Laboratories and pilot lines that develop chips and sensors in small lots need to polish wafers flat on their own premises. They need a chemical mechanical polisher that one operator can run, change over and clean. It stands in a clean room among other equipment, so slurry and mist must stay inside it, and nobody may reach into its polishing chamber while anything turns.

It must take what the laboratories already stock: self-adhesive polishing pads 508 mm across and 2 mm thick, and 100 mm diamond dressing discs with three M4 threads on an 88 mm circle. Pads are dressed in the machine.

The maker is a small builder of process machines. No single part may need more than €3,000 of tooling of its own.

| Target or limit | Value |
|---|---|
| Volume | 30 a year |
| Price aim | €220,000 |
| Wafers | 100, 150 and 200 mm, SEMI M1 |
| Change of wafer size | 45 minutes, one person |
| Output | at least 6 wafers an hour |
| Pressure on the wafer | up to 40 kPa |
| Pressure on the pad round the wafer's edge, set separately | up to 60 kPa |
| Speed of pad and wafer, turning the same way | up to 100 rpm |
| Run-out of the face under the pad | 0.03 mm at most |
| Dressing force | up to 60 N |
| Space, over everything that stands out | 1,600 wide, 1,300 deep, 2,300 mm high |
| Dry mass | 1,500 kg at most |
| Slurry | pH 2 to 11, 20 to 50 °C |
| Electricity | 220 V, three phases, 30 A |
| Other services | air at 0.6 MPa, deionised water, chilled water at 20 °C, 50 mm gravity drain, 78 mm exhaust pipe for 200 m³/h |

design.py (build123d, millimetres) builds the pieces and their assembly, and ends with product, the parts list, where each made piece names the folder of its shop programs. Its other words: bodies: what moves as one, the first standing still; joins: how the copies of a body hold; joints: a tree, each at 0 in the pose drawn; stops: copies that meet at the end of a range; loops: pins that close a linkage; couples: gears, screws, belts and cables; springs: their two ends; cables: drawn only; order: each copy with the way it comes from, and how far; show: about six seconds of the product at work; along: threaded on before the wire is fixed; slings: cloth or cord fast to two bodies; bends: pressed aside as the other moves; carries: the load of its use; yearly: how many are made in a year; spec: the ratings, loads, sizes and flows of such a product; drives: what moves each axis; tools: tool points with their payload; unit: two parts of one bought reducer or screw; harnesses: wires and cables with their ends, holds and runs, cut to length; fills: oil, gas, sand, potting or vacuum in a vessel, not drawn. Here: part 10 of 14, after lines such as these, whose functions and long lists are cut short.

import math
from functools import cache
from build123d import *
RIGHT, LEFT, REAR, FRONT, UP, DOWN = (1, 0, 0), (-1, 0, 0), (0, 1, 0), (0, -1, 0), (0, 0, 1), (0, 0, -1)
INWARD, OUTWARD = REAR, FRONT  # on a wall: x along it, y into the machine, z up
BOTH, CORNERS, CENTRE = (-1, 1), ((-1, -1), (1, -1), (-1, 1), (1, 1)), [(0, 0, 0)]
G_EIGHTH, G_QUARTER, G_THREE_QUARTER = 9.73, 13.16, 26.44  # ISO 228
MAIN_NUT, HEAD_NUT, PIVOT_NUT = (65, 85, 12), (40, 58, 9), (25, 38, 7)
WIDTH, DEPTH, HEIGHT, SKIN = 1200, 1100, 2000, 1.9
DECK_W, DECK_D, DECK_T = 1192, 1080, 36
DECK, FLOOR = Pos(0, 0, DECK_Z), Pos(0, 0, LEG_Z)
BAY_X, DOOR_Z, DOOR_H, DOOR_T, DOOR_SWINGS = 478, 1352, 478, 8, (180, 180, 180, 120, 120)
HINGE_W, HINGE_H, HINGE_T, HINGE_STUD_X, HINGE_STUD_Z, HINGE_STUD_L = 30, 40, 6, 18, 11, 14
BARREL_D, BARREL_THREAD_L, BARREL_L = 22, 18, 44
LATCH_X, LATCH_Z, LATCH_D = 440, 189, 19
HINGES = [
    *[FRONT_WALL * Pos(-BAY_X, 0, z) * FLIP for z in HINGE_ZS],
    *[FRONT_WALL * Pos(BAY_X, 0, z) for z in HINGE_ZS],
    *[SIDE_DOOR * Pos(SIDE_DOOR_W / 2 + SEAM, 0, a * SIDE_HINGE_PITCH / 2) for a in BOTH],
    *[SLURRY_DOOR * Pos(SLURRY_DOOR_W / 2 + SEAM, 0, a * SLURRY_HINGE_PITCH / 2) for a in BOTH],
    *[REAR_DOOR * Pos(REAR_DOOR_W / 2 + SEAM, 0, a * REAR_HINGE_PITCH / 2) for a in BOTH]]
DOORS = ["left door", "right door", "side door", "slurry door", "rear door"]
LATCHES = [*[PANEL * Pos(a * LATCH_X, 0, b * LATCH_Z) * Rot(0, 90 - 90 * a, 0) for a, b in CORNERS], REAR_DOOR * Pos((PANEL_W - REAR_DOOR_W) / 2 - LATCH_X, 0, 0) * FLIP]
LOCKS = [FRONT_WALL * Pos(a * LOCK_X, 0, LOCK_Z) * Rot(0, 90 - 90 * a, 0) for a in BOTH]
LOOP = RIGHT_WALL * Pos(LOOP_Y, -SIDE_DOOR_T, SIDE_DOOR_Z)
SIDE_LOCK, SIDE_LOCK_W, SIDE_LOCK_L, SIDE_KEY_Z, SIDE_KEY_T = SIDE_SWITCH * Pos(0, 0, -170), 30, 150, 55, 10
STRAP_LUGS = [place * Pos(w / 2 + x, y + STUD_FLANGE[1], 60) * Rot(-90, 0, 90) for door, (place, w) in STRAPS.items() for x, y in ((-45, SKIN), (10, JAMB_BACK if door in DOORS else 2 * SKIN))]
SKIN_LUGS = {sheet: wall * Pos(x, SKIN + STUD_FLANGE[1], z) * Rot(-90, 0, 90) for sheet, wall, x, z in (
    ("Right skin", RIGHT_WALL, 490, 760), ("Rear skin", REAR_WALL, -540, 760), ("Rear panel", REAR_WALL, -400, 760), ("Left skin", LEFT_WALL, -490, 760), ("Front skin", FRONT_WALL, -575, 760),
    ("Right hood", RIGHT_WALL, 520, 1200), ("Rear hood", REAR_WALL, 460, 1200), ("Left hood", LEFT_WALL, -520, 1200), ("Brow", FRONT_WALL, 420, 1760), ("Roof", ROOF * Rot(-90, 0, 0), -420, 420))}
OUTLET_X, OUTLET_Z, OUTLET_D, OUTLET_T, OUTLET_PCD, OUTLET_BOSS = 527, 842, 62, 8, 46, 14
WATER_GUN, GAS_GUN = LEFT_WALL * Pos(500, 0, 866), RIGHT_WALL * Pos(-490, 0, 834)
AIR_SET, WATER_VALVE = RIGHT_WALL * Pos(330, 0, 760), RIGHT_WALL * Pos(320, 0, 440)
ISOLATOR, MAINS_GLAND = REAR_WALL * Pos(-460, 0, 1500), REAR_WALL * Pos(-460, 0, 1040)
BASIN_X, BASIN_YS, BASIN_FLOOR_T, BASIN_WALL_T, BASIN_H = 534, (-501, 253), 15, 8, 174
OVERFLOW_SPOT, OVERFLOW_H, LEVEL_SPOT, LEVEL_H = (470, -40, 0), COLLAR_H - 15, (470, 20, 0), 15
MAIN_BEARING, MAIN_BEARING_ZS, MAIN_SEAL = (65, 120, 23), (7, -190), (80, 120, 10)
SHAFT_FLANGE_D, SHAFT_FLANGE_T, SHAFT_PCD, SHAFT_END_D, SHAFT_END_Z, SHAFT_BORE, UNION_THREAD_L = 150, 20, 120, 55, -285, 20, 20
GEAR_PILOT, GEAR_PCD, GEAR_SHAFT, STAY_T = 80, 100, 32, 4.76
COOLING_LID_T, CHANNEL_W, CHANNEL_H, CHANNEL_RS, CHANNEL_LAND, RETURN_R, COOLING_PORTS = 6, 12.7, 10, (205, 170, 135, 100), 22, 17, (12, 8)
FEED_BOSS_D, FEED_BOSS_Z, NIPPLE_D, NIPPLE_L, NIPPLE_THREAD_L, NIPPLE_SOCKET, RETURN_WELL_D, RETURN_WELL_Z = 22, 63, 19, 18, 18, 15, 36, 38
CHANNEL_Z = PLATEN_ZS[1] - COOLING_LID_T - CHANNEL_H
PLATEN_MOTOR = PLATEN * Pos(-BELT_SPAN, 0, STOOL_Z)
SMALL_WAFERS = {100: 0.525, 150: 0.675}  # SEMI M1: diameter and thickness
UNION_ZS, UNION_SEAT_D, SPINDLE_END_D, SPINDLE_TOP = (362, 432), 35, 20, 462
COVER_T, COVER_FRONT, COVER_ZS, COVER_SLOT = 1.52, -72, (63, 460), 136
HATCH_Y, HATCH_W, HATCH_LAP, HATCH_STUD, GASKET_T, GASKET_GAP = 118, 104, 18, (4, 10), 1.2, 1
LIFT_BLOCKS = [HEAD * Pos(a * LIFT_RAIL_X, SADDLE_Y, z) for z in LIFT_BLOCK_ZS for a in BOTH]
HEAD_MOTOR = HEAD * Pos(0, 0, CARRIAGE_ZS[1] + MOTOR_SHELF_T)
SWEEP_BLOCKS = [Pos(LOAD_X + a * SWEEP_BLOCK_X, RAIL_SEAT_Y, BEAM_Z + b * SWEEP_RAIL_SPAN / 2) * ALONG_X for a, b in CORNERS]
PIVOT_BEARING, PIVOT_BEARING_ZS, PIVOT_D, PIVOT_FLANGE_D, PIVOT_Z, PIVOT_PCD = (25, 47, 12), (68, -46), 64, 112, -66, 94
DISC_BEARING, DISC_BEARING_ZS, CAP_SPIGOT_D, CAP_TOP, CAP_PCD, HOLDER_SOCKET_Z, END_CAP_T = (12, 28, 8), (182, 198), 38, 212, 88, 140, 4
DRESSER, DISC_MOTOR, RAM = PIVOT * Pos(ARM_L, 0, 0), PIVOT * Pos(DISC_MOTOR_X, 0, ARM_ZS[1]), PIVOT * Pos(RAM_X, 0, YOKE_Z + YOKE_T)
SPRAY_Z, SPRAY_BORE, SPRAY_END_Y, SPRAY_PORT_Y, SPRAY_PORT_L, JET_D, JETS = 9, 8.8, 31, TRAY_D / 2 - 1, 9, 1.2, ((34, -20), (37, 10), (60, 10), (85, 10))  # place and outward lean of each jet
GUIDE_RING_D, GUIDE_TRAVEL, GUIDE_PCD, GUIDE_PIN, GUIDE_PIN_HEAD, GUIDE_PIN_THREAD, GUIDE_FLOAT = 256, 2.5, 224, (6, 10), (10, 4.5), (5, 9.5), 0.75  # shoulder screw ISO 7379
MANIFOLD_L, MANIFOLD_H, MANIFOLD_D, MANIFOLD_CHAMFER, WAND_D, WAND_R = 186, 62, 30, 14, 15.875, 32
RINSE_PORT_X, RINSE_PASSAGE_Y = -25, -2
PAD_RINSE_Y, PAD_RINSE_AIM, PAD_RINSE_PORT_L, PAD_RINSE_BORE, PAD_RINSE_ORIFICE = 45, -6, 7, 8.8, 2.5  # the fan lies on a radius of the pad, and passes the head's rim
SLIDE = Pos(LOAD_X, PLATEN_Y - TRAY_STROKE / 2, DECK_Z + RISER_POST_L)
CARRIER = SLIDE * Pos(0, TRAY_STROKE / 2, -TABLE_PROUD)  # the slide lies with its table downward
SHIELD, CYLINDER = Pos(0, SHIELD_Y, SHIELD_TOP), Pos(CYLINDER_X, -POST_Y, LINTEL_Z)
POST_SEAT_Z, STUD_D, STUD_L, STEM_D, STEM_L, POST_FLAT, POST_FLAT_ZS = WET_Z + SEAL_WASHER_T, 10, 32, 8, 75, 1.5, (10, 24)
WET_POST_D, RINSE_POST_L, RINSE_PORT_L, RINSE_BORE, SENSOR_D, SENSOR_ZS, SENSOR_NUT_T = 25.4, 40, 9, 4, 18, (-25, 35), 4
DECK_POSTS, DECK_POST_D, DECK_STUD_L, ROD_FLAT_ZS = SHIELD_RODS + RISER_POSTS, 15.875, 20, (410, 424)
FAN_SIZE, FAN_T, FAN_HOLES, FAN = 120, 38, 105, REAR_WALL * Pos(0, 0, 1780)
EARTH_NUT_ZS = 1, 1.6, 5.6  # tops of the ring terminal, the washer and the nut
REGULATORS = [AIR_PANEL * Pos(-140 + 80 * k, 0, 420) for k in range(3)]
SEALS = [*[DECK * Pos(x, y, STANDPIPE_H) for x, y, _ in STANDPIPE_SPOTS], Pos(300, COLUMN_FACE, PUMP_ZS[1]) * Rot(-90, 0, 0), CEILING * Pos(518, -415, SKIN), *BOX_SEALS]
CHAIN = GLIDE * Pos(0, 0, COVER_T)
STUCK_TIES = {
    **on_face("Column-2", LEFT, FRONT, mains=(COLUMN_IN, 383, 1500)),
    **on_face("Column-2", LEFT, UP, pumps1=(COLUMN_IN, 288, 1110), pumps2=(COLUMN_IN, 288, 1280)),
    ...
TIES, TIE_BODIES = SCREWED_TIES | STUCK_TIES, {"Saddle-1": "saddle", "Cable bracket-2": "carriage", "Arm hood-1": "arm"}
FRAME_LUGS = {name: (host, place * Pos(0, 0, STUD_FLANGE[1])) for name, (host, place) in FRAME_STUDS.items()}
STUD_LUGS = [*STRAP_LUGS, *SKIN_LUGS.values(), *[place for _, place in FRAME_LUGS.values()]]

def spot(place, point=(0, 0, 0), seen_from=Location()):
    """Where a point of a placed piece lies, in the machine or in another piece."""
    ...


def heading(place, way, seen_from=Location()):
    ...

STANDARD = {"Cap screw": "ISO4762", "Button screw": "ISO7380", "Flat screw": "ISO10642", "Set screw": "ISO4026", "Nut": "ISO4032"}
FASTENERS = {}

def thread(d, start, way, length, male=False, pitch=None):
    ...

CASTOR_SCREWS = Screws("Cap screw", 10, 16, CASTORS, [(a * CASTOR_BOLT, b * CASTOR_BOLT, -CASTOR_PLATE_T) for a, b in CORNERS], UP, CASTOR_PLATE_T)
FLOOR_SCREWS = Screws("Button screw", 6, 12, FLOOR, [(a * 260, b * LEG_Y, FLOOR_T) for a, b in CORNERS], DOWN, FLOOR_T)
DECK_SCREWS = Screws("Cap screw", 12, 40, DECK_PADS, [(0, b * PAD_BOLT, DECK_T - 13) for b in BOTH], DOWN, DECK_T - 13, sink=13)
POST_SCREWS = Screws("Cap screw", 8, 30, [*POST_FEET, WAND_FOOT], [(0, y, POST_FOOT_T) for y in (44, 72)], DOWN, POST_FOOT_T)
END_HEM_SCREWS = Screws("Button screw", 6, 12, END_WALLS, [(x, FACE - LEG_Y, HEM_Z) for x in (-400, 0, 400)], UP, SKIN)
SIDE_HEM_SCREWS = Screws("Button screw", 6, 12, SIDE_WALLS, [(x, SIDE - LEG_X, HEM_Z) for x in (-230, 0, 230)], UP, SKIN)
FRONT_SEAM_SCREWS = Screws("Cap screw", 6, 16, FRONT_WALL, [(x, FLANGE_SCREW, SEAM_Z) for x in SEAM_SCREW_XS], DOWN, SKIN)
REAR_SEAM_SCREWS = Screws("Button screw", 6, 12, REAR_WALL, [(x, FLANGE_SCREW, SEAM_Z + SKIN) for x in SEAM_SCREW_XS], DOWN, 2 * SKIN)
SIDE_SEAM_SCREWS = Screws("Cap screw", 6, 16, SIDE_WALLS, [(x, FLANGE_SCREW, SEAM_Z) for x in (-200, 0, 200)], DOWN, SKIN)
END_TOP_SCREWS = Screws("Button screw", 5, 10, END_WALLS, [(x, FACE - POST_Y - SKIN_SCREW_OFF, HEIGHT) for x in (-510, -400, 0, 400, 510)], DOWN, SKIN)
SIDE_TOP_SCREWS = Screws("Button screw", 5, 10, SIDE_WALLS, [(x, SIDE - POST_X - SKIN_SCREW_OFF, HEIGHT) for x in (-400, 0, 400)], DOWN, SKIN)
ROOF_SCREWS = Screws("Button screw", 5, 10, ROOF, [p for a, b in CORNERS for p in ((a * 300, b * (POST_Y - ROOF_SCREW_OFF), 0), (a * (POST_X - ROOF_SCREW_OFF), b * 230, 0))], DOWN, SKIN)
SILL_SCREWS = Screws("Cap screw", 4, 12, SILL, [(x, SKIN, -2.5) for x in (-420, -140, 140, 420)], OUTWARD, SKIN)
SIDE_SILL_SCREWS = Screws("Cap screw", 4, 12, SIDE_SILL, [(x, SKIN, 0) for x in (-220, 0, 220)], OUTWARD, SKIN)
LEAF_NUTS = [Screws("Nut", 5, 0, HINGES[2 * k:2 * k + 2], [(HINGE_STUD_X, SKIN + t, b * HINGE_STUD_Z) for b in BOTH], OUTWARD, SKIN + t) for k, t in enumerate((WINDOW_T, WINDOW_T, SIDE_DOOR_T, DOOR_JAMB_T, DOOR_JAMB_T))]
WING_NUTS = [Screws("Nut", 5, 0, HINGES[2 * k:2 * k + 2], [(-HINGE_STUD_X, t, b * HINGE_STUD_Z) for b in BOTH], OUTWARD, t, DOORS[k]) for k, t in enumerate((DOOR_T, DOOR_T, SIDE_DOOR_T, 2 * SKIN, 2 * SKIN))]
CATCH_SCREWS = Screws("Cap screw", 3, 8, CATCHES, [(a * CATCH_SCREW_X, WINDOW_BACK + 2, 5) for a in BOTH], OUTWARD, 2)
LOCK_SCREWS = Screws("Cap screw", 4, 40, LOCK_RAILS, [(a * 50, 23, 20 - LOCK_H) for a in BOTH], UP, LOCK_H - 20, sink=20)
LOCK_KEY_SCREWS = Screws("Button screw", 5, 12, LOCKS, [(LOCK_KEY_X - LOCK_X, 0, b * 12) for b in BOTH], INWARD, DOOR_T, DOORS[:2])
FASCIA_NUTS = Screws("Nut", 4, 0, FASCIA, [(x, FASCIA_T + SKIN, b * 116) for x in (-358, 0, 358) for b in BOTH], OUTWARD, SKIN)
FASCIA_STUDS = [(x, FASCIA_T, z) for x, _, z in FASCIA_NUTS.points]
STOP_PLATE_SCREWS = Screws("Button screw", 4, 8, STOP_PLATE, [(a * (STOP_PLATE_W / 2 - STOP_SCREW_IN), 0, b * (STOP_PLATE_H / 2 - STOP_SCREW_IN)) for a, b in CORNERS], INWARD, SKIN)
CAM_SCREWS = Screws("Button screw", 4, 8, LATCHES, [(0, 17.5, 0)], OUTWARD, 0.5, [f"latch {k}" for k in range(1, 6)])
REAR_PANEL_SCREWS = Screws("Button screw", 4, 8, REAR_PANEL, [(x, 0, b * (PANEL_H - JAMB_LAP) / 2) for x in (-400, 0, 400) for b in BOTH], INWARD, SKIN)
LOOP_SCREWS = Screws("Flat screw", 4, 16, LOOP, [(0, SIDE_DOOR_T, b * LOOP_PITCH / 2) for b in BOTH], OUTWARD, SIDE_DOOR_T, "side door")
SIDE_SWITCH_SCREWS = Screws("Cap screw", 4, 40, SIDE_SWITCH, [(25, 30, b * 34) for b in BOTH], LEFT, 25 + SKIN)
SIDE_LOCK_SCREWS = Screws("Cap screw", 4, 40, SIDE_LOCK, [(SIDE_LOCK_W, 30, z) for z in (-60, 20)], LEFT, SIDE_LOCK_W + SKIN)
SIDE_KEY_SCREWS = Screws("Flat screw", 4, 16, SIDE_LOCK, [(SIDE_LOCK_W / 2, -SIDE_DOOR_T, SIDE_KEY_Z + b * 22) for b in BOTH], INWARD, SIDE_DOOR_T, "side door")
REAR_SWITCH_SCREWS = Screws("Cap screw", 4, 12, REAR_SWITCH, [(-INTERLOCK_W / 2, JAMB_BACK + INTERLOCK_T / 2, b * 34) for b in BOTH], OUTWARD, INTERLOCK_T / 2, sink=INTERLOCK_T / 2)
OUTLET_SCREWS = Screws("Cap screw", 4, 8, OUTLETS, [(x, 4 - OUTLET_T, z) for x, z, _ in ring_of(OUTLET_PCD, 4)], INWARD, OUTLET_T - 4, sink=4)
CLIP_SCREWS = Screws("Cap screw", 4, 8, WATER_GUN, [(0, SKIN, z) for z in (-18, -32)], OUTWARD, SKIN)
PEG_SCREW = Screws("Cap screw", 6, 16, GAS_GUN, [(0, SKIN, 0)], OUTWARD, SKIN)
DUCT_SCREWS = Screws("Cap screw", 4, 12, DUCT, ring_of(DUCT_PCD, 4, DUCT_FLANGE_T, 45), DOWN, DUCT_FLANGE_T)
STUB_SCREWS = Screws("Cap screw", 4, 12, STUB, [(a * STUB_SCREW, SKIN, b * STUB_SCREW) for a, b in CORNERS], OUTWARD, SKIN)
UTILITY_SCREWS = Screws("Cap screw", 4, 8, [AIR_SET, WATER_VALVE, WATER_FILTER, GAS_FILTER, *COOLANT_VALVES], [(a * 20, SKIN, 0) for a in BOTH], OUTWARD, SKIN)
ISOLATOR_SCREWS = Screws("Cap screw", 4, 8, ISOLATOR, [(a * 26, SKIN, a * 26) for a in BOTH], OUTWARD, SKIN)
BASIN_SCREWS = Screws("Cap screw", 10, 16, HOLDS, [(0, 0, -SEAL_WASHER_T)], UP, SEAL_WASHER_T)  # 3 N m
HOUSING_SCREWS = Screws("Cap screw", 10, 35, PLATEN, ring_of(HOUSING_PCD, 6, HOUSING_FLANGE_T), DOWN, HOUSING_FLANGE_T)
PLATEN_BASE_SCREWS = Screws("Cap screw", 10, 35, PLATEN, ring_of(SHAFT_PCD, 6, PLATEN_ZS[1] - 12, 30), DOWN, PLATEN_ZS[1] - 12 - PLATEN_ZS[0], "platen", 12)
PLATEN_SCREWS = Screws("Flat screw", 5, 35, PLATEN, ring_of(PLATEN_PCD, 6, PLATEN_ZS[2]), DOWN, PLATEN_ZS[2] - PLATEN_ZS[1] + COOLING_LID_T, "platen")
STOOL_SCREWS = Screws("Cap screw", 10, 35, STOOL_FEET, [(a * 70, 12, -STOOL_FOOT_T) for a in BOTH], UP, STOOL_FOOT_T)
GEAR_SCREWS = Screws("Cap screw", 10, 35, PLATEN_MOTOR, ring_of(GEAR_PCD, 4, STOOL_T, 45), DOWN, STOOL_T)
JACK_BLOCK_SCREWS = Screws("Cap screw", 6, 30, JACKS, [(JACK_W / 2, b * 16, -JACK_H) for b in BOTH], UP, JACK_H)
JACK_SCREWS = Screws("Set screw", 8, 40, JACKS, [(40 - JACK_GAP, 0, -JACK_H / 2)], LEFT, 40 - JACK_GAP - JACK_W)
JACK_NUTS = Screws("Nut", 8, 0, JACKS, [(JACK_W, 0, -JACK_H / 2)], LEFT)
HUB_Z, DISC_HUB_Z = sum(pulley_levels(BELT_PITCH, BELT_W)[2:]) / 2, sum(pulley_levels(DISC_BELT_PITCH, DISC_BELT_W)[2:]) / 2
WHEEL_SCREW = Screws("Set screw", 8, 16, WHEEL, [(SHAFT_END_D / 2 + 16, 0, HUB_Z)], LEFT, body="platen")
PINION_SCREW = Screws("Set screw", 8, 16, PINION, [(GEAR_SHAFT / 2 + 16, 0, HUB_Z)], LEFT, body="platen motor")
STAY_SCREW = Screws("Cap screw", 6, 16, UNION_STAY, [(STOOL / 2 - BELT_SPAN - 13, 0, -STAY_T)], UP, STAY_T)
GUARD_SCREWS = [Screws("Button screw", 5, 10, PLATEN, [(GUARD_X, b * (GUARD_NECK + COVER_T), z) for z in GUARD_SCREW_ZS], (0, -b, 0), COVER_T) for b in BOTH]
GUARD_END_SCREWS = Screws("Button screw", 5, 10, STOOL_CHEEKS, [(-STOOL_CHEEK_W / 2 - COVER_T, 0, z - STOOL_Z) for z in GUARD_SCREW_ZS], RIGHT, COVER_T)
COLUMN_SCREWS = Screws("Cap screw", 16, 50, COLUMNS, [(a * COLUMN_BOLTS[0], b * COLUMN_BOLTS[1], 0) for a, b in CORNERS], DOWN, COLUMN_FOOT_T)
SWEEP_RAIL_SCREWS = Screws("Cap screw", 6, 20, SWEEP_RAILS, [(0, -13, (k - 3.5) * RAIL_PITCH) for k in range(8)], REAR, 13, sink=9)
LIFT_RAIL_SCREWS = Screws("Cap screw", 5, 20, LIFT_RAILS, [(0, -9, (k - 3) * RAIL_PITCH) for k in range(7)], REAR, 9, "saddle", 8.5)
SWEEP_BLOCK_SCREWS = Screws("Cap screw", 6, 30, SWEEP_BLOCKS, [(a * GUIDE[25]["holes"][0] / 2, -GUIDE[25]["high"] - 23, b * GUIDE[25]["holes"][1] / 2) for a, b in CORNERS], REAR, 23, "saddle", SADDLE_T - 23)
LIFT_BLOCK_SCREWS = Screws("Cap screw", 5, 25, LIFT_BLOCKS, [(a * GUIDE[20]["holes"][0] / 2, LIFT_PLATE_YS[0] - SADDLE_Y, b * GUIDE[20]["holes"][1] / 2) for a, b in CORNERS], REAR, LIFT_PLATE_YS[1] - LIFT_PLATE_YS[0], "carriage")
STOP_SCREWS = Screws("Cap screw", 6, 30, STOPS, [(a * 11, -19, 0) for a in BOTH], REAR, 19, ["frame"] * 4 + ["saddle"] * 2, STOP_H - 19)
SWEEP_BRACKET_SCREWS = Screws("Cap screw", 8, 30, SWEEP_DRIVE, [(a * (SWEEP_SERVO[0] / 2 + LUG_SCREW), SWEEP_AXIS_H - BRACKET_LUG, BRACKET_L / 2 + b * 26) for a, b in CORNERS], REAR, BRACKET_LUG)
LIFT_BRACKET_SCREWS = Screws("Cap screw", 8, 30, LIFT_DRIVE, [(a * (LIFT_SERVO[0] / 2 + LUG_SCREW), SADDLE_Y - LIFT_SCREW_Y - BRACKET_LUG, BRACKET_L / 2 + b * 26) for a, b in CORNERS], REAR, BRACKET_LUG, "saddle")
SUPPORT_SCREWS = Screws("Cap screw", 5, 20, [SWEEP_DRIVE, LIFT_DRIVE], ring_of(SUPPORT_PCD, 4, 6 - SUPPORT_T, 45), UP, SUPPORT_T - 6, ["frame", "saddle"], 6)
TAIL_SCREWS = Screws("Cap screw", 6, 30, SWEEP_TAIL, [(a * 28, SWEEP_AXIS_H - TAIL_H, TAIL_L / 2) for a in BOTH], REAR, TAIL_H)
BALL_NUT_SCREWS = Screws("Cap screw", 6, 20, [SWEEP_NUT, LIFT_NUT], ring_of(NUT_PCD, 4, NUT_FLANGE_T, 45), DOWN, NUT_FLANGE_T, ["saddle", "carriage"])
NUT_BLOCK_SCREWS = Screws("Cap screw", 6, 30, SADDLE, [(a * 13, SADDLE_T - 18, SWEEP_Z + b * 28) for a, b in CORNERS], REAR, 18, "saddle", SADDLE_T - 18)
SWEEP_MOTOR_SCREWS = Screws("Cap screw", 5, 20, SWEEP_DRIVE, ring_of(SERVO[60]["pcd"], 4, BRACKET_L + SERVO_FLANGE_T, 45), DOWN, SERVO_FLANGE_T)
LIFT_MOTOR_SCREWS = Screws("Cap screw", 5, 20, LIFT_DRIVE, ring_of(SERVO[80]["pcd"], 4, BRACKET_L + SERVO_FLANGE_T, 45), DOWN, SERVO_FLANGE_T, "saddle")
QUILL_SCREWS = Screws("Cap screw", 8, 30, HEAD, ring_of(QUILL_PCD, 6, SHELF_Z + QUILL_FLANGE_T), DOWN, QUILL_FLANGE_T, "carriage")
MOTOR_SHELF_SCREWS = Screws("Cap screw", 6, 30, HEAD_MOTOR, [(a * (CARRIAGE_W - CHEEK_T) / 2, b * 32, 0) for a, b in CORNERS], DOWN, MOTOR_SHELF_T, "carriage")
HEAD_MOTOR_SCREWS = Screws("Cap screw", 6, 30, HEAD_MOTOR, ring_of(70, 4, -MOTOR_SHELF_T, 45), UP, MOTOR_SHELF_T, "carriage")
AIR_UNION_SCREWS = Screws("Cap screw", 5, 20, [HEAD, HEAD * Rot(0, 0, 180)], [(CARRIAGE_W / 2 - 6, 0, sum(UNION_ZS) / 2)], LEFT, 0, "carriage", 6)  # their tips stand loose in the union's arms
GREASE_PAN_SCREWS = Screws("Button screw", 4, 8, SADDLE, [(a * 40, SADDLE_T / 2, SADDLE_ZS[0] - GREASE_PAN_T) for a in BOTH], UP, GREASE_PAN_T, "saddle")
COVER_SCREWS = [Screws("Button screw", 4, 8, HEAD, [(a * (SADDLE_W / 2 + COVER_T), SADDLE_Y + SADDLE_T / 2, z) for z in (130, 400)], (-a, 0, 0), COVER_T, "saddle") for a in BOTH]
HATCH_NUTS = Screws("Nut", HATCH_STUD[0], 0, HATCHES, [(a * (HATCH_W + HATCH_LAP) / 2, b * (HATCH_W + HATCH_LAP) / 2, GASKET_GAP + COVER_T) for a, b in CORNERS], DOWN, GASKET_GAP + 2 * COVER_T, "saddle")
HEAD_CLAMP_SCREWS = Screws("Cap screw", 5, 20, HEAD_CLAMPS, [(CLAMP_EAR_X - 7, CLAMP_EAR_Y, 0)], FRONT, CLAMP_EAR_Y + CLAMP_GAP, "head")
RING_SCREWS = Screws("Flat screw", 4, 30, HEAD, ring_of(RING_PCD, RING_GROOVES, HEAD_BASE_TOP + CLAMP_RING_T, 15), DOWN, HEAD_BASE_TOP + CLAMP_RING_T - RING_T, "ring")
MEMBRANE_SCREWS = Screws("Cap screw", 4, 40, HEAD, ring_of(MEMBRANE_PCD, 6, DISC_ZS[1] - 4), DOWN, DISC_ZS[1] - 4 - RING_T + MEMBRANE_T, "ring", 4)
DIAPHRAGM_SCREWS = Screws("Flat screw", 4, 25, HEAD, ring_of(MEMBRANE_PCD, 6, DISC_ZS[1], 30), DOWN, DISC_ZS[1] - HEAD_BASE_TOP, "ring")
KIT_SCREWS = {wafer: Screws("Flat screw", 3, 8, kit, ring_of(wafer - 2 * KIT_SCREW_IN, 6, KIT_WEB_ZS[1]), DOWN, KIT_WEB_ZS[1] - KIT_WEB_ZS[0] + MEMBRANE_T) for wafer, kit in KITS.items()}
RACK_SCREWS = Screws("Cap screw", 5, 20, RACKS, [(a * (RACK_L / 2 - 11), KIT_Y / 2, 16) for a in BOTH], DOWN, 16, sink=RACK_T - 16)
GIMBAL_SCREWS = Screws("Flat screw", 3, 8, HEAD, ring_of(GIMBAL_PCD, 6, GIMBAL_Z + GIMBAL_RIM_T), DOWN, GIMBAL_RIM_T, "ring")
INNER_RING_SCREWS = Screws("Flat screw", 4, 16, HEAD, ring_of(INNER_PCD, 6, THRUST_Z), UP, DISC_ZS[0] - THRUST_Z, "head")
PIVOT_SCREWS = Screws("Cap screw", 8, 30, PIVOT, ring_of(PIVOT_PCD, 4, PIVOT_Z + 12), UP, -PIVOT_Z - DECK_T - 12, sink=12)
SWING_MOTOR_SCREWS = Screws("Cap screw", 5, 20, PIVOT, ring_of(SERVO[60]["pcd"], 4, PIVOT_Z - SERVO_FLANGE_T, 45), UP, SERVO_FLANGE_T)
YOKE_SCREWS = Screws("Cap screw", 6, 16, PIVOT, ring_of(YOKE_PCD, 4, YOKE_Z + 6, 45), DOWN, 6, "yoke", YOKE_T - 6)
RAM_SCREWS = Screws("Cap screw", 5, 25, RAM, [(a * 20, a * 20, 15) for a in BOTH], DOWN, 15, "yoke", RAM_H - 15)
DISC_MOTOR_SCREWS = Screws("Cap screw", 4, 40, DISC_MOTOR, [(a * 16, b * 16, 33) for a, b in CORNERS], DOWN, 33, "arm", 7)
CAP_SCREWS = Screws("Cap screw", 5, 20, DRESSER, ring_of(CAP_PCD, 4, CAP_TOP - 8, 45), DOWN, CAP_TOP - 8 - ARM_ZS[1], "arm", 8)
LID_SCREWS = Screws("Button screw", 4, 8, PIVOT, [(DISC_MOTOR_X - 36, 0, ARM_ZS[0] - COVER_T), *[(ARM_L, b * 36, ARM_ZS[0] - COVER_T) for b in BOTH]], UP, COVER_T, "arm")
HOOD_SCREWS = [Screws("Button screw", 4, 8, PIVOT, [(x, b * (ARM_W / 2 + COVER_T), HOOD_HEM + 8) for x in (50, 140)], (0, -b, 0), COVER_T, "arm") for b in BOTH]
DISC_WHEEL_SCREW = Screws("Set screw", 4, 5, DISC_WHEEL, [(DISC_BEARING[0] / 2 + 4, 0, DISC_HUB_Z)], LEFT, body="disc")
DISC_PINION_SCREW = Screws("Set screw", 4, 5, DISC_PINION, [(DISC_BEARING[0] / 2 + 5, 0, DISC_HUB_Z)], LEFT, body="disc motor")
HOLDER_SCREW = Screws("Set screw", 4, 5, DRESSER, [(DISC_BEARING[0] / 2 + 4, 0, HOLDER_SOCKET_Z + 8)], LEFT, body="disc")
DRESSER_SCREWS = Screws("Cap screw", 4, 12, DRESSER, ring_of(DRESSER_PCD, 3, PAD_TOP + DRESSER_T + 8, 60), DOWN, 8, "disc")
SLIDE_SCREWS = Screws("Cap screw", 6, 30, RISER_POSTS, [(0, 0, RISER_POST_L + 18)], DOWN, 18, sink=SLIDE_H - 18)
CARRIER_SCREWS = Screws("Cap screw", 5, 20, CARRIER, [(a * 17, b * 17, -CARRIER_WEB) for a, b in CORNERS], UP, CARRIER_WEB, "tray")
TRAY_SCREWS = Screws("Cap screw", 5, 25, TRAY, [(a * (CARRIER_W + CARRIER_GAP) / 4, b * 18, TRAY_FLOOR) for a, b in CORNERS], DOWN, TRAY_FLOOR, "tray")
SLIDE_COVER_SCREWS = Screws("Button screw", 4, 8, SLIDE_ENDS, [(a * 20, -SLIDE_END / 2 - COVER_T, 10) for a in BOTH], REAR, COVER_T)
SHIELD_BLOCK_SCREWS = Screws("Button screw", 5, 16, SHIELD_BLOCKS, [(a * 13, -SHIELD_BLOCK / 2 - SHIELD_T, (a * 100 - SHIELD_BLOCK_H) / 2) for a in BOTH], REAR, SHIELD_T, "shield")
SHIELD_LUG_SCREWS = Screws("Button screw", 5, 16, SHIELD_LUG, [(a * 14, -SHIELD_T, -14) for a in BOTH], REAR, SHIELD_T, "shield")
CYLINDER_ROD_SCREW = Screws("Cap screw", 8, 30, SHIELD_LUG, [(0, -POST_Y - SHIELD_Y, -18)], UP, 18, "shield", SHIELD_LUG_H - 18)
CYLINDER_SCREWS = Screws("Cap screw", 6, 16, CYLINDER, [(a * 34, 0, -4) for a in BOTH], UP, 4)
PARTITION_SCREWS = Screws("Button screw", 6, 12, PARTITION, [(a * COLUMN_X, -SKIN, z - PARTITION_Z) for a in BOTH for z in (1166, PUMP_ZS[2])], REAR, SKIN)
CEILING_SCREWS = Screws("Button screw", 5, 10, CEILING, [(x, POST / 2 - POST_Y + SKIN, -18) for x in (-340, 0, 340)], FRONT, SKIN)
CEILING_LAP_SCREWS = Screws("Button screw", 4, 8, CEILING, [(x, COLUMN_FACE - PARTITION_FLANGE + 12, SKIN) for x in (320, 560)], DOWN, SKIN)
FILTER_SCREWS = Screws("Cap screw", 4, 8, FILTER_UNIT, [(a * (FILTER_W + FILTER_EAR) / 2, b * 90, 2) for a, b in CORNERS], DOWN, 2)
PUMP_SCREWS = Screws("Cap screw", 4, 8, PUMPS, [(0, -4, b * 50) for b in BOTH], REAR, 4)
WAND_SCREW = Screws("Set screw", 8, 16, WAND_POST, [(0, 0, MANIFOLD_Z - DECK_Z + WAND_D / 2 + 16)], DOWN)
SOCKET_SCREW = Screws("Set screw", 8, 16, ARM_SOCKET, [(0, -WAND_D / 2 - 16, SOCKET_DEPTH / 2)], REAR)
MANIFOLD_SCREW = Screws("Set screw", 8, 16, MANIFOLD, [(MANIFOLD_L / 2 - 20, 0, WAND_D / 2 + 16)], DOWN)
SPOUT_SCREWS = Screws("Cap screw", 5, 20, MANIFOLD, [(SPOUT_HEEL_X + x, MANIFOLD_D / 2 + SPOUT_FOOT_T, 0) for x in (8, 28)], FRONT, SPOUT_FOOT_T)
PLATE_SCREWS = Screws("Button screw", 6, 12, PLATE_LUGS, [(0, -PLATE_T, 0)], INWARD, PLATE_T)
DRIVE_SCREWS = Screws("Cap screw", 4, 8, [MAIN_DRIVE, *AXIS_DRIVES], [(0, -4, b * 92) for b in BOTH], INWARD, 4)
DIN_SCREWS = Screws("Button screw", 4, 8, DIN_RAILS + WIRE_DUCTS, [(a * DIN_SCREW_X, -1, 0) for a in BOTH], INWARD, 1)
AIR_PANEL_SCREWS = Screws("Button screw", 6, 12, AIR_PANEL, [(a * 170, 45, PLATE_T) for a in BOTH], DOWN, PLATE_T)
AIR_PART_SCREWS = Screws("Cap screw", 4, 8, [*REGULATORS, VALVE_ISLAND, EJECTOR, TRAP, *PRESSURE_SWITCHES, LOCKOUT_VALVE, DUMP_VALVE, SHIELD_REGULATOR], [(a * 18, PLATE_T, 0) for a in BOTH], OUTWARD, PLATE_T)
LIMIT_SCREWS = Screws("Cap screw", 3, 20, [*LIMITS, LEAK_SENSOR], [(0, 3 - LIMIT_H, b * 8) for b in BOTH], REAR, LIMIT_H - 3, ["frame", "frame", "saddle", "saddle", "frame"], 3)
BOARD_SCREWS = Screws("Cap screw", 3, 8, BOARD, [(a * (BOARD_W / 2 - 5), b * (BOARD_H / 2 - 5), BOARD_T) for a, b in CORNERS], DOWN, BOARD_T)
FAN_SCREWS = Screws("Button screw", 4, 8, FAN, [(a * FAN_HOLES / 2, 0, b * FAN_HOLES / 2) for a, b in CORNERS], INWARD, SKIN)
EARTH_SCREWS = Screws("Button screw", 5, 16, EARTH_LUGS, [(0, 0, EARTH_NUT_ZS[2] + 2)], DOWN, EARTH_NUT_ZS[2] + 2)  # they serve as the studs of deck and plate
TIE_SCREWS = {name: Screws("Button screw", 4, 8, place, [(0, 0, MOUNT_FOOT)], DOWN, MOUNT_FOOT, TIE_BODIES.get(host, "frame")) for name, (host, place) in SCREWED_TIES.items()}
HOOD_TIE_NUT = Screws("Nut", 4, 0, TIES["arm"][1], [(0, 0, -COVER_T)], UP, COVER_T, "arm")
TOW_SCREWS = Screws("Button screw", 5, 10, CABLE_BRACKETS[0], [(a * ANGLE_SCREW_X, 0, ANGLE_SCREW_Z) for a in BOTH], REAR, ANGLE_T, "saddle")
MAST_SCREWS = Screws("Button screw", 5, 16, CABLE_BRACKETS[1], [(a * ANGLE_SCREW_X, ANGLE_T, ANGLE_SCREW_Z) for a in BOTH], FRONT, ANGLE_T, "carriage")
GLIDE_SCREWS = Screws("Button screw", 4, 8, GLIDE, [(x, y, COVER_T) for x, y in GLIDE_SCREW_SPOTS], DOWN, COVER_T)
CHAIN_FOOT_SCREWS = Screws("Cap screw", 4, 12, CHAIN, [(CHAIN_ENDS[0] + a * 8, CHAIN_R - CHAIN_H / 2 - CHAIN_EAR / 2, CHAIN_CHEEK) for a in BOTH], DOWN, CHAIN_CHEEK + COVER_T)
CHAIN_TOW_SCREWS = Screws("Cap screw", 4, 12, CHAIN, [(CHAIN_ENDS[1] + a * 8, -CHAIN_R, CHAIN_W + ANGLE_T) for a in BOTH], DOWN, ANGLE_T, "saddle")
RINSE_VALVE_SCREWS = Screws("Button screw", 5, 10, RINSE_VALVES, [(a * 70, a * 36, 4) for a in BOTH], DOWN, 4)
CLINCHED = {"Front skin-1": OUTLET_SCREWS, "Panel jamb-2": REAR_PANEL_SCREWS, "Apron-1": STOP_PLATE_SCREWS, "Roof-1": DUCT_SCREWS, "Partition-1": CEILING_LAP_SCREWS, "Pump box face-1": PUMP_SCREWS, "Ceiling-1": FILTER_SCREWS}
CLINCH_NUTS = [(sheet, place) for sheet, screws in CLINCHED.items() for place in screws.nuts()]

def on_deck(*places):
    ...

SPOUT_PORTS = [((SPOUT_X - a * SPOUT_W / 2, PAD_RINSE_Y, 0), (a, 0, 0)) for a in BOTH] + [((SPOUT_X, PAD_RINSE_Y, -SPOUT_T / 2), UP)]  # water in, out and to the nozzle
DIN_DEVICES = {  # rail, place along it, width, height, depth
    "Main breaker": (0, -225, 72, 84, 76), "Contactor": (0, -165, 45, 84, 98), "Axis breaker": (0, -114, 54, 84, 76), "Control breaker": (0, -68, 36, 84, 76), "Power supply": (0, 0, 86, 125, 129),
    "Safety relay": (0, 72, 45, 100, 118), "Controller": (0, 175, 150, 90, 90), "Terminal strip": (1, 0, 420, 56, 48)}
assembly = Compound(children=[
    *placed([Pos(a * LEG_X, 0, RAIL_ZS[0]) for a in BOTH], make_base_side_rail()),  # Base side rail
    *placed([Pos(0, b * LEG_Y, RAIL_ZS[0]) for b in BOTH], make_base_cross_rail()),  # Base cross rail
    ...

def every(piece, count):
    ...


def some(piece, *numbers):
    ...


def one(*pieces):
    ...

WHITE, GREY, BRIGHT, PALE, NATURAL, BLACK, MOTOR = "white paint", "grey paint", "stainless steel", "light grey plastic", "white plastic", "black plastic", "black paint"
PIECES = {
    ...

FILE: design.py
    **{piece: {"bought": STANDARD[piece.rsplit(" ", 1)[0]] + " " + piece.rsplit(" ", 1)[1], "finish": "blackened steel" if piece == "Button screw M5x12" else BRIGHT} for piece in FASTENERS},
}

BUTTON_THREAD = [thread(BARREL_D, (0, 0, 0), INWARD, BARREL_THREAD_L, True, 1)]
THREADS = {
    **dict.fromkeys(("Hinge leaf", "Service hinge leaf"), [thread(5, (HINGE_STUD_X, 0, b * HINGE_STUD_Z), INWARD, HINGE_STUD_L, True) for b in BOTH]),
    **dict.fromkeys(("Hinge wing", "Service hinge wing"), [thread(5, (-HINGE_STUD_X, 0, b * HINGE_STUD_Z), INWARD, HINGE_STUD_L, True) for b in BOTH]),
    **dict.fromkeys(("Green button", "White button", "Red button", "Yellow button", "Buzzer", "Data socket", "Emergency stop button"), BUTTON_THREAD),
    "Ring nut": [thread(BARREL_D, (0, 0, 0), INWARD, 6, pitch=1)],
    "Loop handle": LOOP_SCREWS.threads(LOOP),
    "Lock key": LOCK_KEY_SCREWS.threads(LOCKS[1], [1], 4),
    "Side lock key": SIDE_KEY_SCREWS.threads(SIDE_LOCK, wall=SIDE_KEY_T),
    "Latch barrel": [thread(LATCH_D, (0, 0, 0), INWARD, 14, True, 1)],
    "Latch nut": [thread(LATCH_D, (0, SKIN, 0), INWARD, 4, pitch=1)],
    **dict.fromkeys(("Latch knob", "Key latch insert"), CAM_SCREWS.threads(LATCHES[1], [1])),
    "Isolator": ISOLATOR_SCREWS.threads(ISOLATOR),
    "Mains gland": [thread(32, (0, 0, 0), INWARD, 11, True, 1.5)],
    "Gland nut": [thread(32, (0, SKIN, 0), INWARD, 6, pitch=1.5)],
    **dict.fromkeys(("Water outlet", "Gas outlet"), [thread(G_QUARTER, (0, -OUTLET_T, 0), INWARD, OUTLET_T + OUTLET_BOSS)]),
    **dict.fromkeys(("Water elbow", "Gas elbow"), [thread(G_QUARTER, (0, -OUTLET_T, 0), INWARD, OUTLET_T, True)]),
    "Gun clip": CLIP_SCREWS.threads(WATER_GUN),
    **dict.fromkeys(("Air set", "Water valve", "Water filter", "Gas filter", "Coolant valve"), UTILITY_SCREWS.threads(AIR_SET, [0])),
    **dict.fromkeys(("Pressure regulator", "Pressure switch", "Valve island", "Vacuum ejector", "Water trap", "Lockout valve", "Dump valve", "Shield regulator"), AIR_PART_SCREWS.threads(REGULATORS[0], [0])),
    "Deck": [thread(STUD_D, p, DOWN, DECK_T) for p in on_deck(*DECK_POSTS)],
    **dict.fromkeys(("Shield rod", "Riser post"), [thread(STUD_D, (0, 0, -DECK_STUD_L), UP, DECK_STUD_L - 4, True)]),
    "Rinse post": [thread(STUD_D, (0, 0, -STUD_L), UP, STUD_L - 4, True), thread(G_EIGHTH, (0, 0, RINSE_POST_L), DOWN, RINSE_PORT_L)],
    "Sensor nut": [thread(SENSOR_D, (0, 0, 0), UP, SENSOR_NUT_T, pitch=1)],
    "Level switch": [thread(G_EIGHTH, (0, 0, 0), DOWN, 10, True)],
    "Guide pin": [thread(GUIDE_PIN_THREAD[0], (0, 0, 0), DOWN, GUIDE_PIN_THREAD[1], True)],
    "Hatch stud": [thread(HATCH_STUD[0], (0, 0, COVER_T), UP, HATCH_STUD[1] - COVER_T, True)],
    "Wafer tray": [thread(G_EIGHTH, (0, SPRAY_PORT_Y, SPRAY_Z), FRONT, SPRAY_PORT_L)],
    "Tube nipple": [thread(COOLING_PORTS[0], (0, 0, NIPPLE_THREAD_L), DOWN, NIPPLE_THREAD_L - 4, True)],
    "Platen base": [thread(COOLING_PORTS[0], (0, 0, FEED_BOSS_Z), UP, CHANNEL_Z - FEED_BOSS_Z)],
    "Wafer sensor": [thread(SENSOR_D, (0, 0, SENSOR_ZS[0]), UP, SENSOR_ZS[1] - SENSOR_ZS[0], True, 1)],
    "Slurry manifold": [thread(G_QUARTER, (-MANIFOLD_L / 2, 0, 0), RIGHT, 12), thread(G_EIGHTH, (RINSE_PORT_X, MANIFOLD_D / 2, 0), FRONT, 9)],
    "Slurry spout": [thread(G_EIGHTH, mouth, way, PAD_RINSE_PORT_L) for mouth, way in SPOUT_PORTS],
    "Fan nozzle": [thread(G_EIGHTH, (0, 0, 0), UP, 6, True)],
    "Basin floor": [thread(G_EIGHTH, p, UP, BASIN_FLOOR_T) for p in (spot(DRESSER, seen_from=DECK), LEVEL_SPOT)],
    **{name: [thread(d, (0, 0, 0), DOWN, 6, True)] for name, d in (("Slurry fitting", 6), ("Water fitting", G_EIGHTH), ("Outlet fitting", G_QUARTER))},
    "Energy chain": CHAIN_TOW_SCREWS.threads(CHAIN),
    "Fascia stud": [thread(4, (0, 0, 0), UP, 10, True)],
    "Earth nut": [thread(5, (0, 0, EARTH_NUT_ZS[0]), UP, EARTH_NUT_ZS[2] - EARTH_NUT_ZS[0])],
    "Earth stud": [thread(5, (0, 0, 0), UP, 10, True)],
    "Fan": FAN_SCREWS.threads(FAN),
    "Rinse nozzle": [thread(G_QUARTER, (0, 0, 0), RIGHT, 10, True)],
    "Platen spindle": [thread(MAIN_NUT[0], (0, 0, MAIN_BEARING_ZS[1] + 2), DOWN, 18, True, 2), thread(G_THREE_QUARTER, (0, 0, SHAFT_END_Z), UP, 18)],
    "Platen locknut": [thread(MAIN_NUT[0], (0, 0, 0), UP, MAIN_NUT[2], pitch=2)],
    "Water union rotor": [thread(G_THREE_QUARTER, (0, 0, 0), UP, 16, True)],
    "Platen pulley": [thread(8, (SHAFT_END_D / 2, 0, HUB_Z), RIGHT, 16)],
    "Motor pulley": [thread(8, (GEAR_SHAFT / 2, 0, HUB_Z), RIGHT, 16)],
    "Disc pulley": [thread(4, (DISC_BEARING[0] / 2, 0, DISC_HUB_Z), RIGHT, 5)],
    "Platen motor case": GEAR_SCREWS.threads(PLATEN_MOTOR),
    "Head motor case": HEAD_MOTOR_SCREWS.threads(HEAD_MOTOR),
    "Sweep block": SWEEP_BLOCK_SCREWS.threads(SWEEP_BLOCKS[0], [0], 9),
    "Lift block": LIFT_BLOCK_SCREWS.threads(LIFT_BLOCKS[0], [0], 9),
    "Head spindle": [thread(HEAD_NUT[0], (0, 0, UNION_ZS[0]), DOWN, 14, True, 1.5)],
    "Head locknut": [thread(HEAD_NUT[0], (0, 0, 0), UP, HEAD_NUT[2], pitch=1.5)],
    "Pivot post": [thread(PIVOT_NUT[0], (0, 0, PIVOT_BEARING_ZS[1] + 1), DOWN, 11, True, 1.5)],
    "Pivot locknut": [thread(PIVOT_NUT[0], (0, 0, 0), UP, PIVOT_NUT[2], pitch=1.5)],
    "Tray slide": SLIDE_COVER_SCREWS.threads(SLIDE),
    "Tray slider": CARRIER_SCREWS.threads(CARRIER),
    "Shield cylinder rod": CYLINDER_ROD_SCREW.threads(CYLINDER),
    "Diamond disc": DRESSER_SCREWS.threads(DRESSER, wall=5),
}

# ---------------------------------------------------------------- bodies, joins and joints

UPRIGHTS = ["Post-1", "Switch post-1", "Post-2", "Post-3"]
LEAVES, WINGS = every("Hinge leaf", 6) + every("Service hinge leaf", 4), every("Hinge wing", 6) + every("Service hinge wing", 4)
CAMS = every("Latch cam", 4) + one("Door latch cam")
BARRELS, KNOBS = every("Latch barrel", 5), every("Latch knob", 4) + one("Key latch insert")
LINE_SEALS, BELLOWS = every("Line seal", len(SEALS)), one("Left bellows", "Right bellows")
HATCH_STUDS, BOOTED_POSTS = [some("Hatch stud", *range(k, k + 4)) for k in (1, 5)], every("Shield rod", 2) + every("Riser post", 4)
EARTH_POINTS = [[f"Earth stud-{k}", f"Earth nut-{k + 2}"] for k in range(1, len(STUD_LUGS) + 1)]
STRAP_ENDS, SKIN_EARTHS, FRAME_EARTHS = EARTH_POINTS[:len(STRAP_LUGS)], EARTH_POINTS[len(STRAP_LUGS):-len(FRAME_LUGS)], EARTH_POINTS[-len(FRAME_LUGS):]
MOUNTS = {name: f"Tie mount-{k}" for k, name in enumerate(TIES, 1)}


def mounts_on(*hosts):
    return [MOUNTS[name] for name, (host, _) in TIES.items() if host in hosts]


BODIES = {
    "frame": ["Deck-1"],
    "platen": one("Platen spindle", "Platen tab washer", "Platen locknut", "Platen base", "Cooling lid", "Coolant tube", "Tube nipple", "Flange O-ring", "Platen", "Polishing pad", "Platen pulley", "Platen key", "Pulley circlip", "Water union rotor") + every("Platen bearing inner", 2),
    "platen motor": one("Platen motor shaft", "Motor pulley", "Motor key"),
    "saddle": one("Saddle", "Nut block", "Sweep nut", "Lift bracket", "Lift motor case", "Head cover", "Grease pan", "Right bellows") + every("Sweep block", 4) + every("Lift rail", 2) + every("Head cover side", 2) + every("Hatch stud", 8) + every("Hatch gasket", 2) + every("Grease hatch", 2) + some("End stop", 5, 6) + some("Buffer", 5, 6) + some("Limit sensor", 3, 4) + ["Screw support-2"] + one("Cable bracket", "Energy chain") + mounts_on("Saddle-1"),
    "sweep screw": one("Sweep screw", "Support sleeve", "Sweep coupling", "Sweep motor shaft"),
    "lift screw": one("Lift screw", "Lift coupling", "Lift motor shaft") + ["Support sleeve-2"],
    "carriage": one("Lift plate", "Spindle shelf", "Left cheek", "Right cheek", "Motor shelf", "Lift nut", "Head motor case", "Quill", "Head seal", "Air union case") + every("Lift block", 4) + every("Head bearing outer", 2) + ["Cable bracket-2"] + mounts_on("Cable bracket-2", "Motor shelf-1"),
    "head": one("Head spindle", "Head tab washer", "Head locknut", "Air union rotor", "Head coupling", "Head motor shaft", "Head housing", "Head umbrella", "Inner clamp ring", "Rolling diaphragm") + every("Head bearing inner", 2) + every("Head clamp", 2) + every("Drive pin", 2) + every("Torque pin", 3) + every("Rod bush", 2) + every("Passage O-ring", 2),
    "ring": one("Head base", "Gimbal", "Gimbal O-ring", "Rod O-ring", "Boss O-ring", "Outer clamp ring", "Membrane plate", "Membrane", "Ring backbone", "Retaining ring", "Wafer"),
    "yoke": one("Pivot post", "Pivot skirt", "Pivot tab washer", "Pivot locknut", "Swing motor shaft", "Yoke", "Load cylinder case", "Arm pin") + every("Pivot bearing inner", 2),
    "ram": one("Load cylinder rod", "Rod pin"),
    "arm": one("Conditioner arm", "Belt lid", "Arm hood", "Disc motor case", "Disc bearing cap", "Sealing cap", "Disc belt") + every("Disc bearing outer", 2) + every("Arm bush", 2) + mounts_on("Arm hood-1"),
    "disc": one("Disc spindle", "Disc spacer", "Shim ring", "Circlip", "V-ring", "Disc pulley", "Disc holder", "Diamond disc") + every("Disc bearing inner", 2),
    "disc motor": ["Disc motor shaft-1", "Disc pulley-2"],
    "tray": one("Tray slider", "Tray carrier", "Wafer tray") + every("Guide pin", 3) + every("Guide spring", 3) + ["Water fitting-3"],
    "guide ring": ["Guide ring-1"],
    "shield": one("Splash shield", "Shield lug", "Shield cylinder rod", "Shield guide", "Shield fork"),
    "left door": one("Left door", "Door pull", "Lock key") + some("Strike clip", 1, 3) + WINGS[0:2],
    "right door": ["Right door-1", "Door pull-2", "Lock key-2"] + some("Strike clip", 2, 4) + WINGS[2:4],
    "side door": one("Side door", "Loop handle", "Side door magnet", "Side lock key", "Drip lip") + WINGS[4:6],
    "slurry door": ["Slurry door-1"] + every("Slurry door rib", 2) + WINGS[6:8] + STRAP_ENDS[2],
    "rear door": ["Rear door-1", "Rear door magnet-1", BARRELS[4], "Latch nut-5"] + every("Rear door rib", 2) + WINGS[8:10] + STRAP_ENDS[4],
    "access panel": ["Access panel-1"] + every("Panel pull", 2) + every("Latch barrel", 4) + every("Latch nut", 4) + every("Panel rib", 2) + STRAP_ENDS[0],
    **{f"latch {k}": [KNOBS[k - 1], CAMS[k - 1]] for k in range(1, 6)},
}


def joined(how, piece, *others):
    return [[other, piece, how] for other in others]


def nuts_in(sheet):
    return [f"Clinch nut-{k}" for k, (owner, _) in enumerate(CLINCH_NUTS, 1) if owner == sheet]


def seated(bearing, shaft, housing):
    return joined("press", shaft, *every(bearing + " inner", 2)) + joined("press", housing, *every(bearing + " outer", 2))


def corner_welds(k):
    """MIG fillets at one corner of the two frames."""
    side, end = k % 2 + 1, k // 2 + 1
    pairs = [(f"Base cross rail-{end}", f"Base side rail-{side}"), (f"Deck cross rail-{end}", f"Deck side rail-{side}"), (f"Leg-{k + 1}", f"Base side rail-{side}"), (f"Leg-{k + 1}", f"Deck side rail-{side}"),
             (f"Deck pad-{k + 1}", f"Deck side rail-{side}"), (f"Foot plate-{k + 1}", f"Base side rail-{side}"),
             (UPRIGHTS[k], f"Post foot-{k + 1}"), (UPRIGHTS[k], f"Top side rail-{side}"), (f"Top cross rail-{end}", f"Top side rail-{side}")]
    return [[*pair, "weld"] for pair in pairs]


JOINS = [
    *[weld for k in range(4) for weld in corner_welds(k)],
    *joined("weld", "Lintel-1", *UPRIGHTS[:2]),
    *joined("weld", "Floor pan-1", *every("Floor kerb", 2)), ["Ceiling bearer-1", UPRIGHTS[0], "weld"], ["Slurry post-1", "Post foot-5", "weld"],
    # MIG fillets, stress relieved and then machined
    *joined("weld", "Beam-1", *every("Column", 2), *every("Rail pad", 2), *every("Beam end plate", 2)),
    *[[f"Column-{k}", f"Column foot-{k}", "weld"] for k in (1, 2)],
    *joined("weld", "Column-1", *some("Plate lug", 2, 4)), *joined("weld", "Column-2", *some("Plate lug", 1, 3)),
    *joined("weld", "Stool plate-1", *every("Stool cheek", 2)),
    *[[f"Stool cheek-{k}", f"Stool foot-{k}", "weld"] for k in (1, 2)],
    *joined("weld", "Lift plate-1", *one("Spindle shelf", "Left cheek", "Right cheek")),
    *joined("weld", "Spindle shelf-1", *one("Left cheek", "Right cheek")),
    # TIG stitches on sheet
    *joined("weld", "Window frame-1", *one("Left pillar", "Right pillar", "Brow", "Apron", "Front flashing"), *every("Lock rail", 2)),
    ["Panel jamb-1", "Front skin-1", "weld"], ["Panel jamb-2", "Rear skin-1", "weld"], ["Slurry door jamb-1", "Right skin-1", "weld"], ["Rear door jamb-1", "Rear hood-1", "weld"],
    *joined("weld", "Pump box face-1", *one("Pump box step", "Pump box side")),
    *joined("weld", "Partition-1", *one("Pump box step", "Pump box side")),
    *joined("weld", "Head cover-1", *every("Head cover side", 2)),
    ["Guard floor-1", "Belt guard-1", "weld"], ["Left baffle-1", UPRIGHTS[0], "weld"], ["Right baffle-1", UPRIGHTS[1], "weld"],
    # spot and stud welds
    ["Hinge stiffener-1", "Left pillar-1", "weld"], ["Hinge stiffener-2", "Right pillar-1", "weld"],
    *joined("weld", "Access panel-1", *every("Panel rib", 2)),
    *joined("weld", "Slurry door-1", *every("Slurry door rib", 2)),
    *joined("weld", "Rear door-1", *every("Rear door rib", 2)),
    ["Left liner-1", "Left hood-1", "weld"], ["Right liner-1", "Right hood-1", "weld"], ["Rear flashing-1", "Partition-1", "weld"],  # the edges of these laps are seam-sealed
    *[[stud, sheet, "weld"] for (stud, *_), sheet in zip(STRAP_ENDS, one("Access panel", "Panel jamb", "Slurry door", "Slurry door jamb", "Rear door", "Rear door jamb"))],
    *[[stud, sheet, "weld"] for (stud, *_), sheet in zip(SKIN_EARTHS, one(*SKIN_LUGS))],
    *[[stud, host, "weld"] for (stud, _), (host, _) in zip(FRAME_EARTHS, FRAME_LUGS.values())],  # every earth stud is capped while its piece is coated
    *[[MOUNTS[name], host, "glue"] for name, (host, _) in STUCK_TIES.items()],
    # self-clinching parts: the sheet flows into a groove in each
    *joined("press", "Fascia-1", *every("Fascia stud", 6)), *joined("press", "Electrical plate-1", *every("Standoff", 4)),
    *[join for k, studs in enumerate(HATCH_STUDS, 1) for join in joined("press", f"Head cover side-{k}", *studs)],
    *[join for sheet in CLINCHED for join in joined("press", sheet, *nuts_in(sheet))],
    # hot-gas welds in polypropylene
    *joined("weld", "Basin floor-1", *every("Basin end wall", 2), *every("Basin side wall", 2), *every("Standpipe", 10), *every("Basin stub", 5), *one("Platen collar", "Pivot collar", "Rinse cup", "Drain spigot")),
    *[[f"Basin side wall-{a}", f"Basin end wall-{b}", "weld"] for a in (1, 2) for b in (1, 2)],
    ["Duct flange-1", "Exhaust duct-1", "weld"], ["Stub flange-1", "Exhaust stub-1", "weld"],
    ["Splash ring-1", "Basin floor-1", "rests"], ["Drip tray-1", "Floor pan-1", "rests"],
    *joined("rests", "Drip tray-1", *every("Slurry bottle", 3)),
    ["Drain elbow-1", "Drain spigot-1", "clamp"], ["Drain elbow-1", "Drain pipe-1", "clamp"],
    *[[seal, host, "press"] for seal, host in zip(LINE_SEALS, every("Standpipe", 3) + one("Partition", "Ceiling", "Pump box step", "Pump box step"))],
    *[[bellows, other, "glue"] for k, bellows in enumerate(BELLOWS, 1) for other in ("Ceiling-1", f"Head cover side-{k}")],
    ["Lintel seal-1", "Lintel-1", "glue"], ["Drip lip-1", "Side door-1", "glue"],
    *joined("glue", "Partition-1", *every("Partition seal", 2), *every("Corner seal", 2)), *joined("glue", "Deck-1", *every("Cable sleeve", 2)),
    ["Left ceiling seal-1", "Left liner-1", "glue"], ["Right ceiling seal-1", "Ceiling-1", "glue"],
    *[[f"Post boot-{k}", other, "press"] for k, post in enumerate(BOOTED_POSTS, 1) for other in (post, f"Standpipe-{k + 4}")], ["Head umbrella-1", "Head housing-1", "press"],
    ["Door pull-1", "Left door-1", "snap"], ["Door pull-2", "Right door-1", "snap"],
    *joined("snap", "Access panel-1", *every("Panel pull", 2)),
    *joined("clamp", "Left door-1", *some("Strike clip", 1, 3)),
    *joined("clamp", "Right door-1", *some("Strike clip", 2, 4)),
    ["Side door magnet-1", "Side door-1", "glue"], ["Rear door magnet-1", "Rear door-1", "glue"],
    *joined("glue", "Window frame-1", *every("Door seal", 2)),
    *joined("press", "Deck-1", *every("Column dowel", 4)),
    *[[f"Tube plug-{k + 1}", f"{('Base', 'Deck')[k // 4]} side rail-{k % 2 + 1}", "press"] for k in range(8)],
    *joined("glue", "Slurry door jamb-1", *every("Door magnet", 2)),
    ["Screen case-1", "Fascia-1", "snap"], ["Screen glass-1", "Screen case-1", "glue"],
    ["Water elbow-1", "Water hose-1", "clamp"], ["Gas elbow-1", "Gas hose-1", "clamp"], ["Push-in union-1", "Rinse post-1", "clamp"], ["Gun clip-1", "Water gun-1", "clamp"], ["Gas gun-1", "Gun peg-1", "linked"],
    *seated("Platen bearing", "Platen spindle-1", "Platen housing-1"),
    *seated("Head bearing", "Head spindle-1", "Quill-1"),
    *seated("Pivot bearing", "Pivot post-1", "Pivot housing-1"),
    *seated("Disc bearing", "Disc spindle-1", "Disc bearing cap-1"),
    ["Platen seal-1", "Platen housing-1", "press"], ["Head seal-1", "Quill-1", "press"], ["V-ring-1", "Disc spindle-1", "press"], ["Circlip-1", "Disc spindle-1", "clamp"], ["Pivot skirt-1", "Pivot post-1", "glue"],
    ["Sealing cap-1", "Disc bearing cap-1", "press"], ["Pulley circlip-1", "Platen spindle-1", "clamp"],
    ["Cooling lid-1", "Platen base-1", "braze"], ["Coolant tube-1", "Tube nipple-1", "weld"],
    *joined("press", "Head housing-1", *every("Rod bush", 2)), *joined("press", "Conditioner arm-1", *every("Arm bush", 2)),
    *[[f"Buffer-{k}", f"End stop-{k}", "glue"] for k in range(1, 7)],
    ["Polishing pad-1", "Platen-1", "glue"], ["Retaining ring-1", "Ring backbone-1", "glue"],
    *[[f"Retaining ring {wafer}-1", f"Ring backbone {wafer}-1", "glue"] for wafer in SMALL_WAFERS],
    *[[f"{piece} {wafer}-1", f"Change rack-{k}", "rests"] for k, wafer in enumerate(SMALL_WAFERS, 1) for piece in ("Ring backbone", "Guide insert", "Tray insert")],
    ["Support sleeve-1", "Sweep screw-1", "press"], ["Support sleeve-2", "Lift screw-1", "press"],  # each is drawn against the screw's shoulder by its own locknut
    *joined("clamp", "Sweep coupling-1", *one("Sweep screw", "Sweep motor shaft")),
    *joined("clamp", "Lift coupling-1", *one("Lift screw", "Lift motor shaft")),
    *joined("clamp", "Head coupling-1", *one("Head spindle", "Head motor shaft")),
    ["Air union rotor-1", "Head spindle-1", "clamp"],
    *joined("press", "Head spindle-1", *every("Drive pin", 2)), *joined("press", "Head housing-1", *every("Torque pin", 3)),
    ["Arm pin-1", "Yoke-1", "press"], ["Rod pin-1", "Load cylinder rod-1", "press"],
    *[[f"{name}-1", f"DIN rail-{size[0] + 1}", "snap"] for name, size in DIN_DEVICES.items()],
    *joined("snap", "DIN rail-2", *every("Motor driver", 4)),
]


def joint(name, kind, on, moves, place, axis=UP, **more):
    return {"name": name, "type": kind, "on": on, "moves": moves, "at": list(spot(place)), "axis": list(heading(place, axis)), **more}


def door_joint(k, axis, **more):
    return joint(DOORS[k], "hinge", "frame", DOORS[k], HINGES[2 * k] * Pos(0, -HINGE_T, 0), axis, range=[0, DOOR_SWINGS[k]], **more)
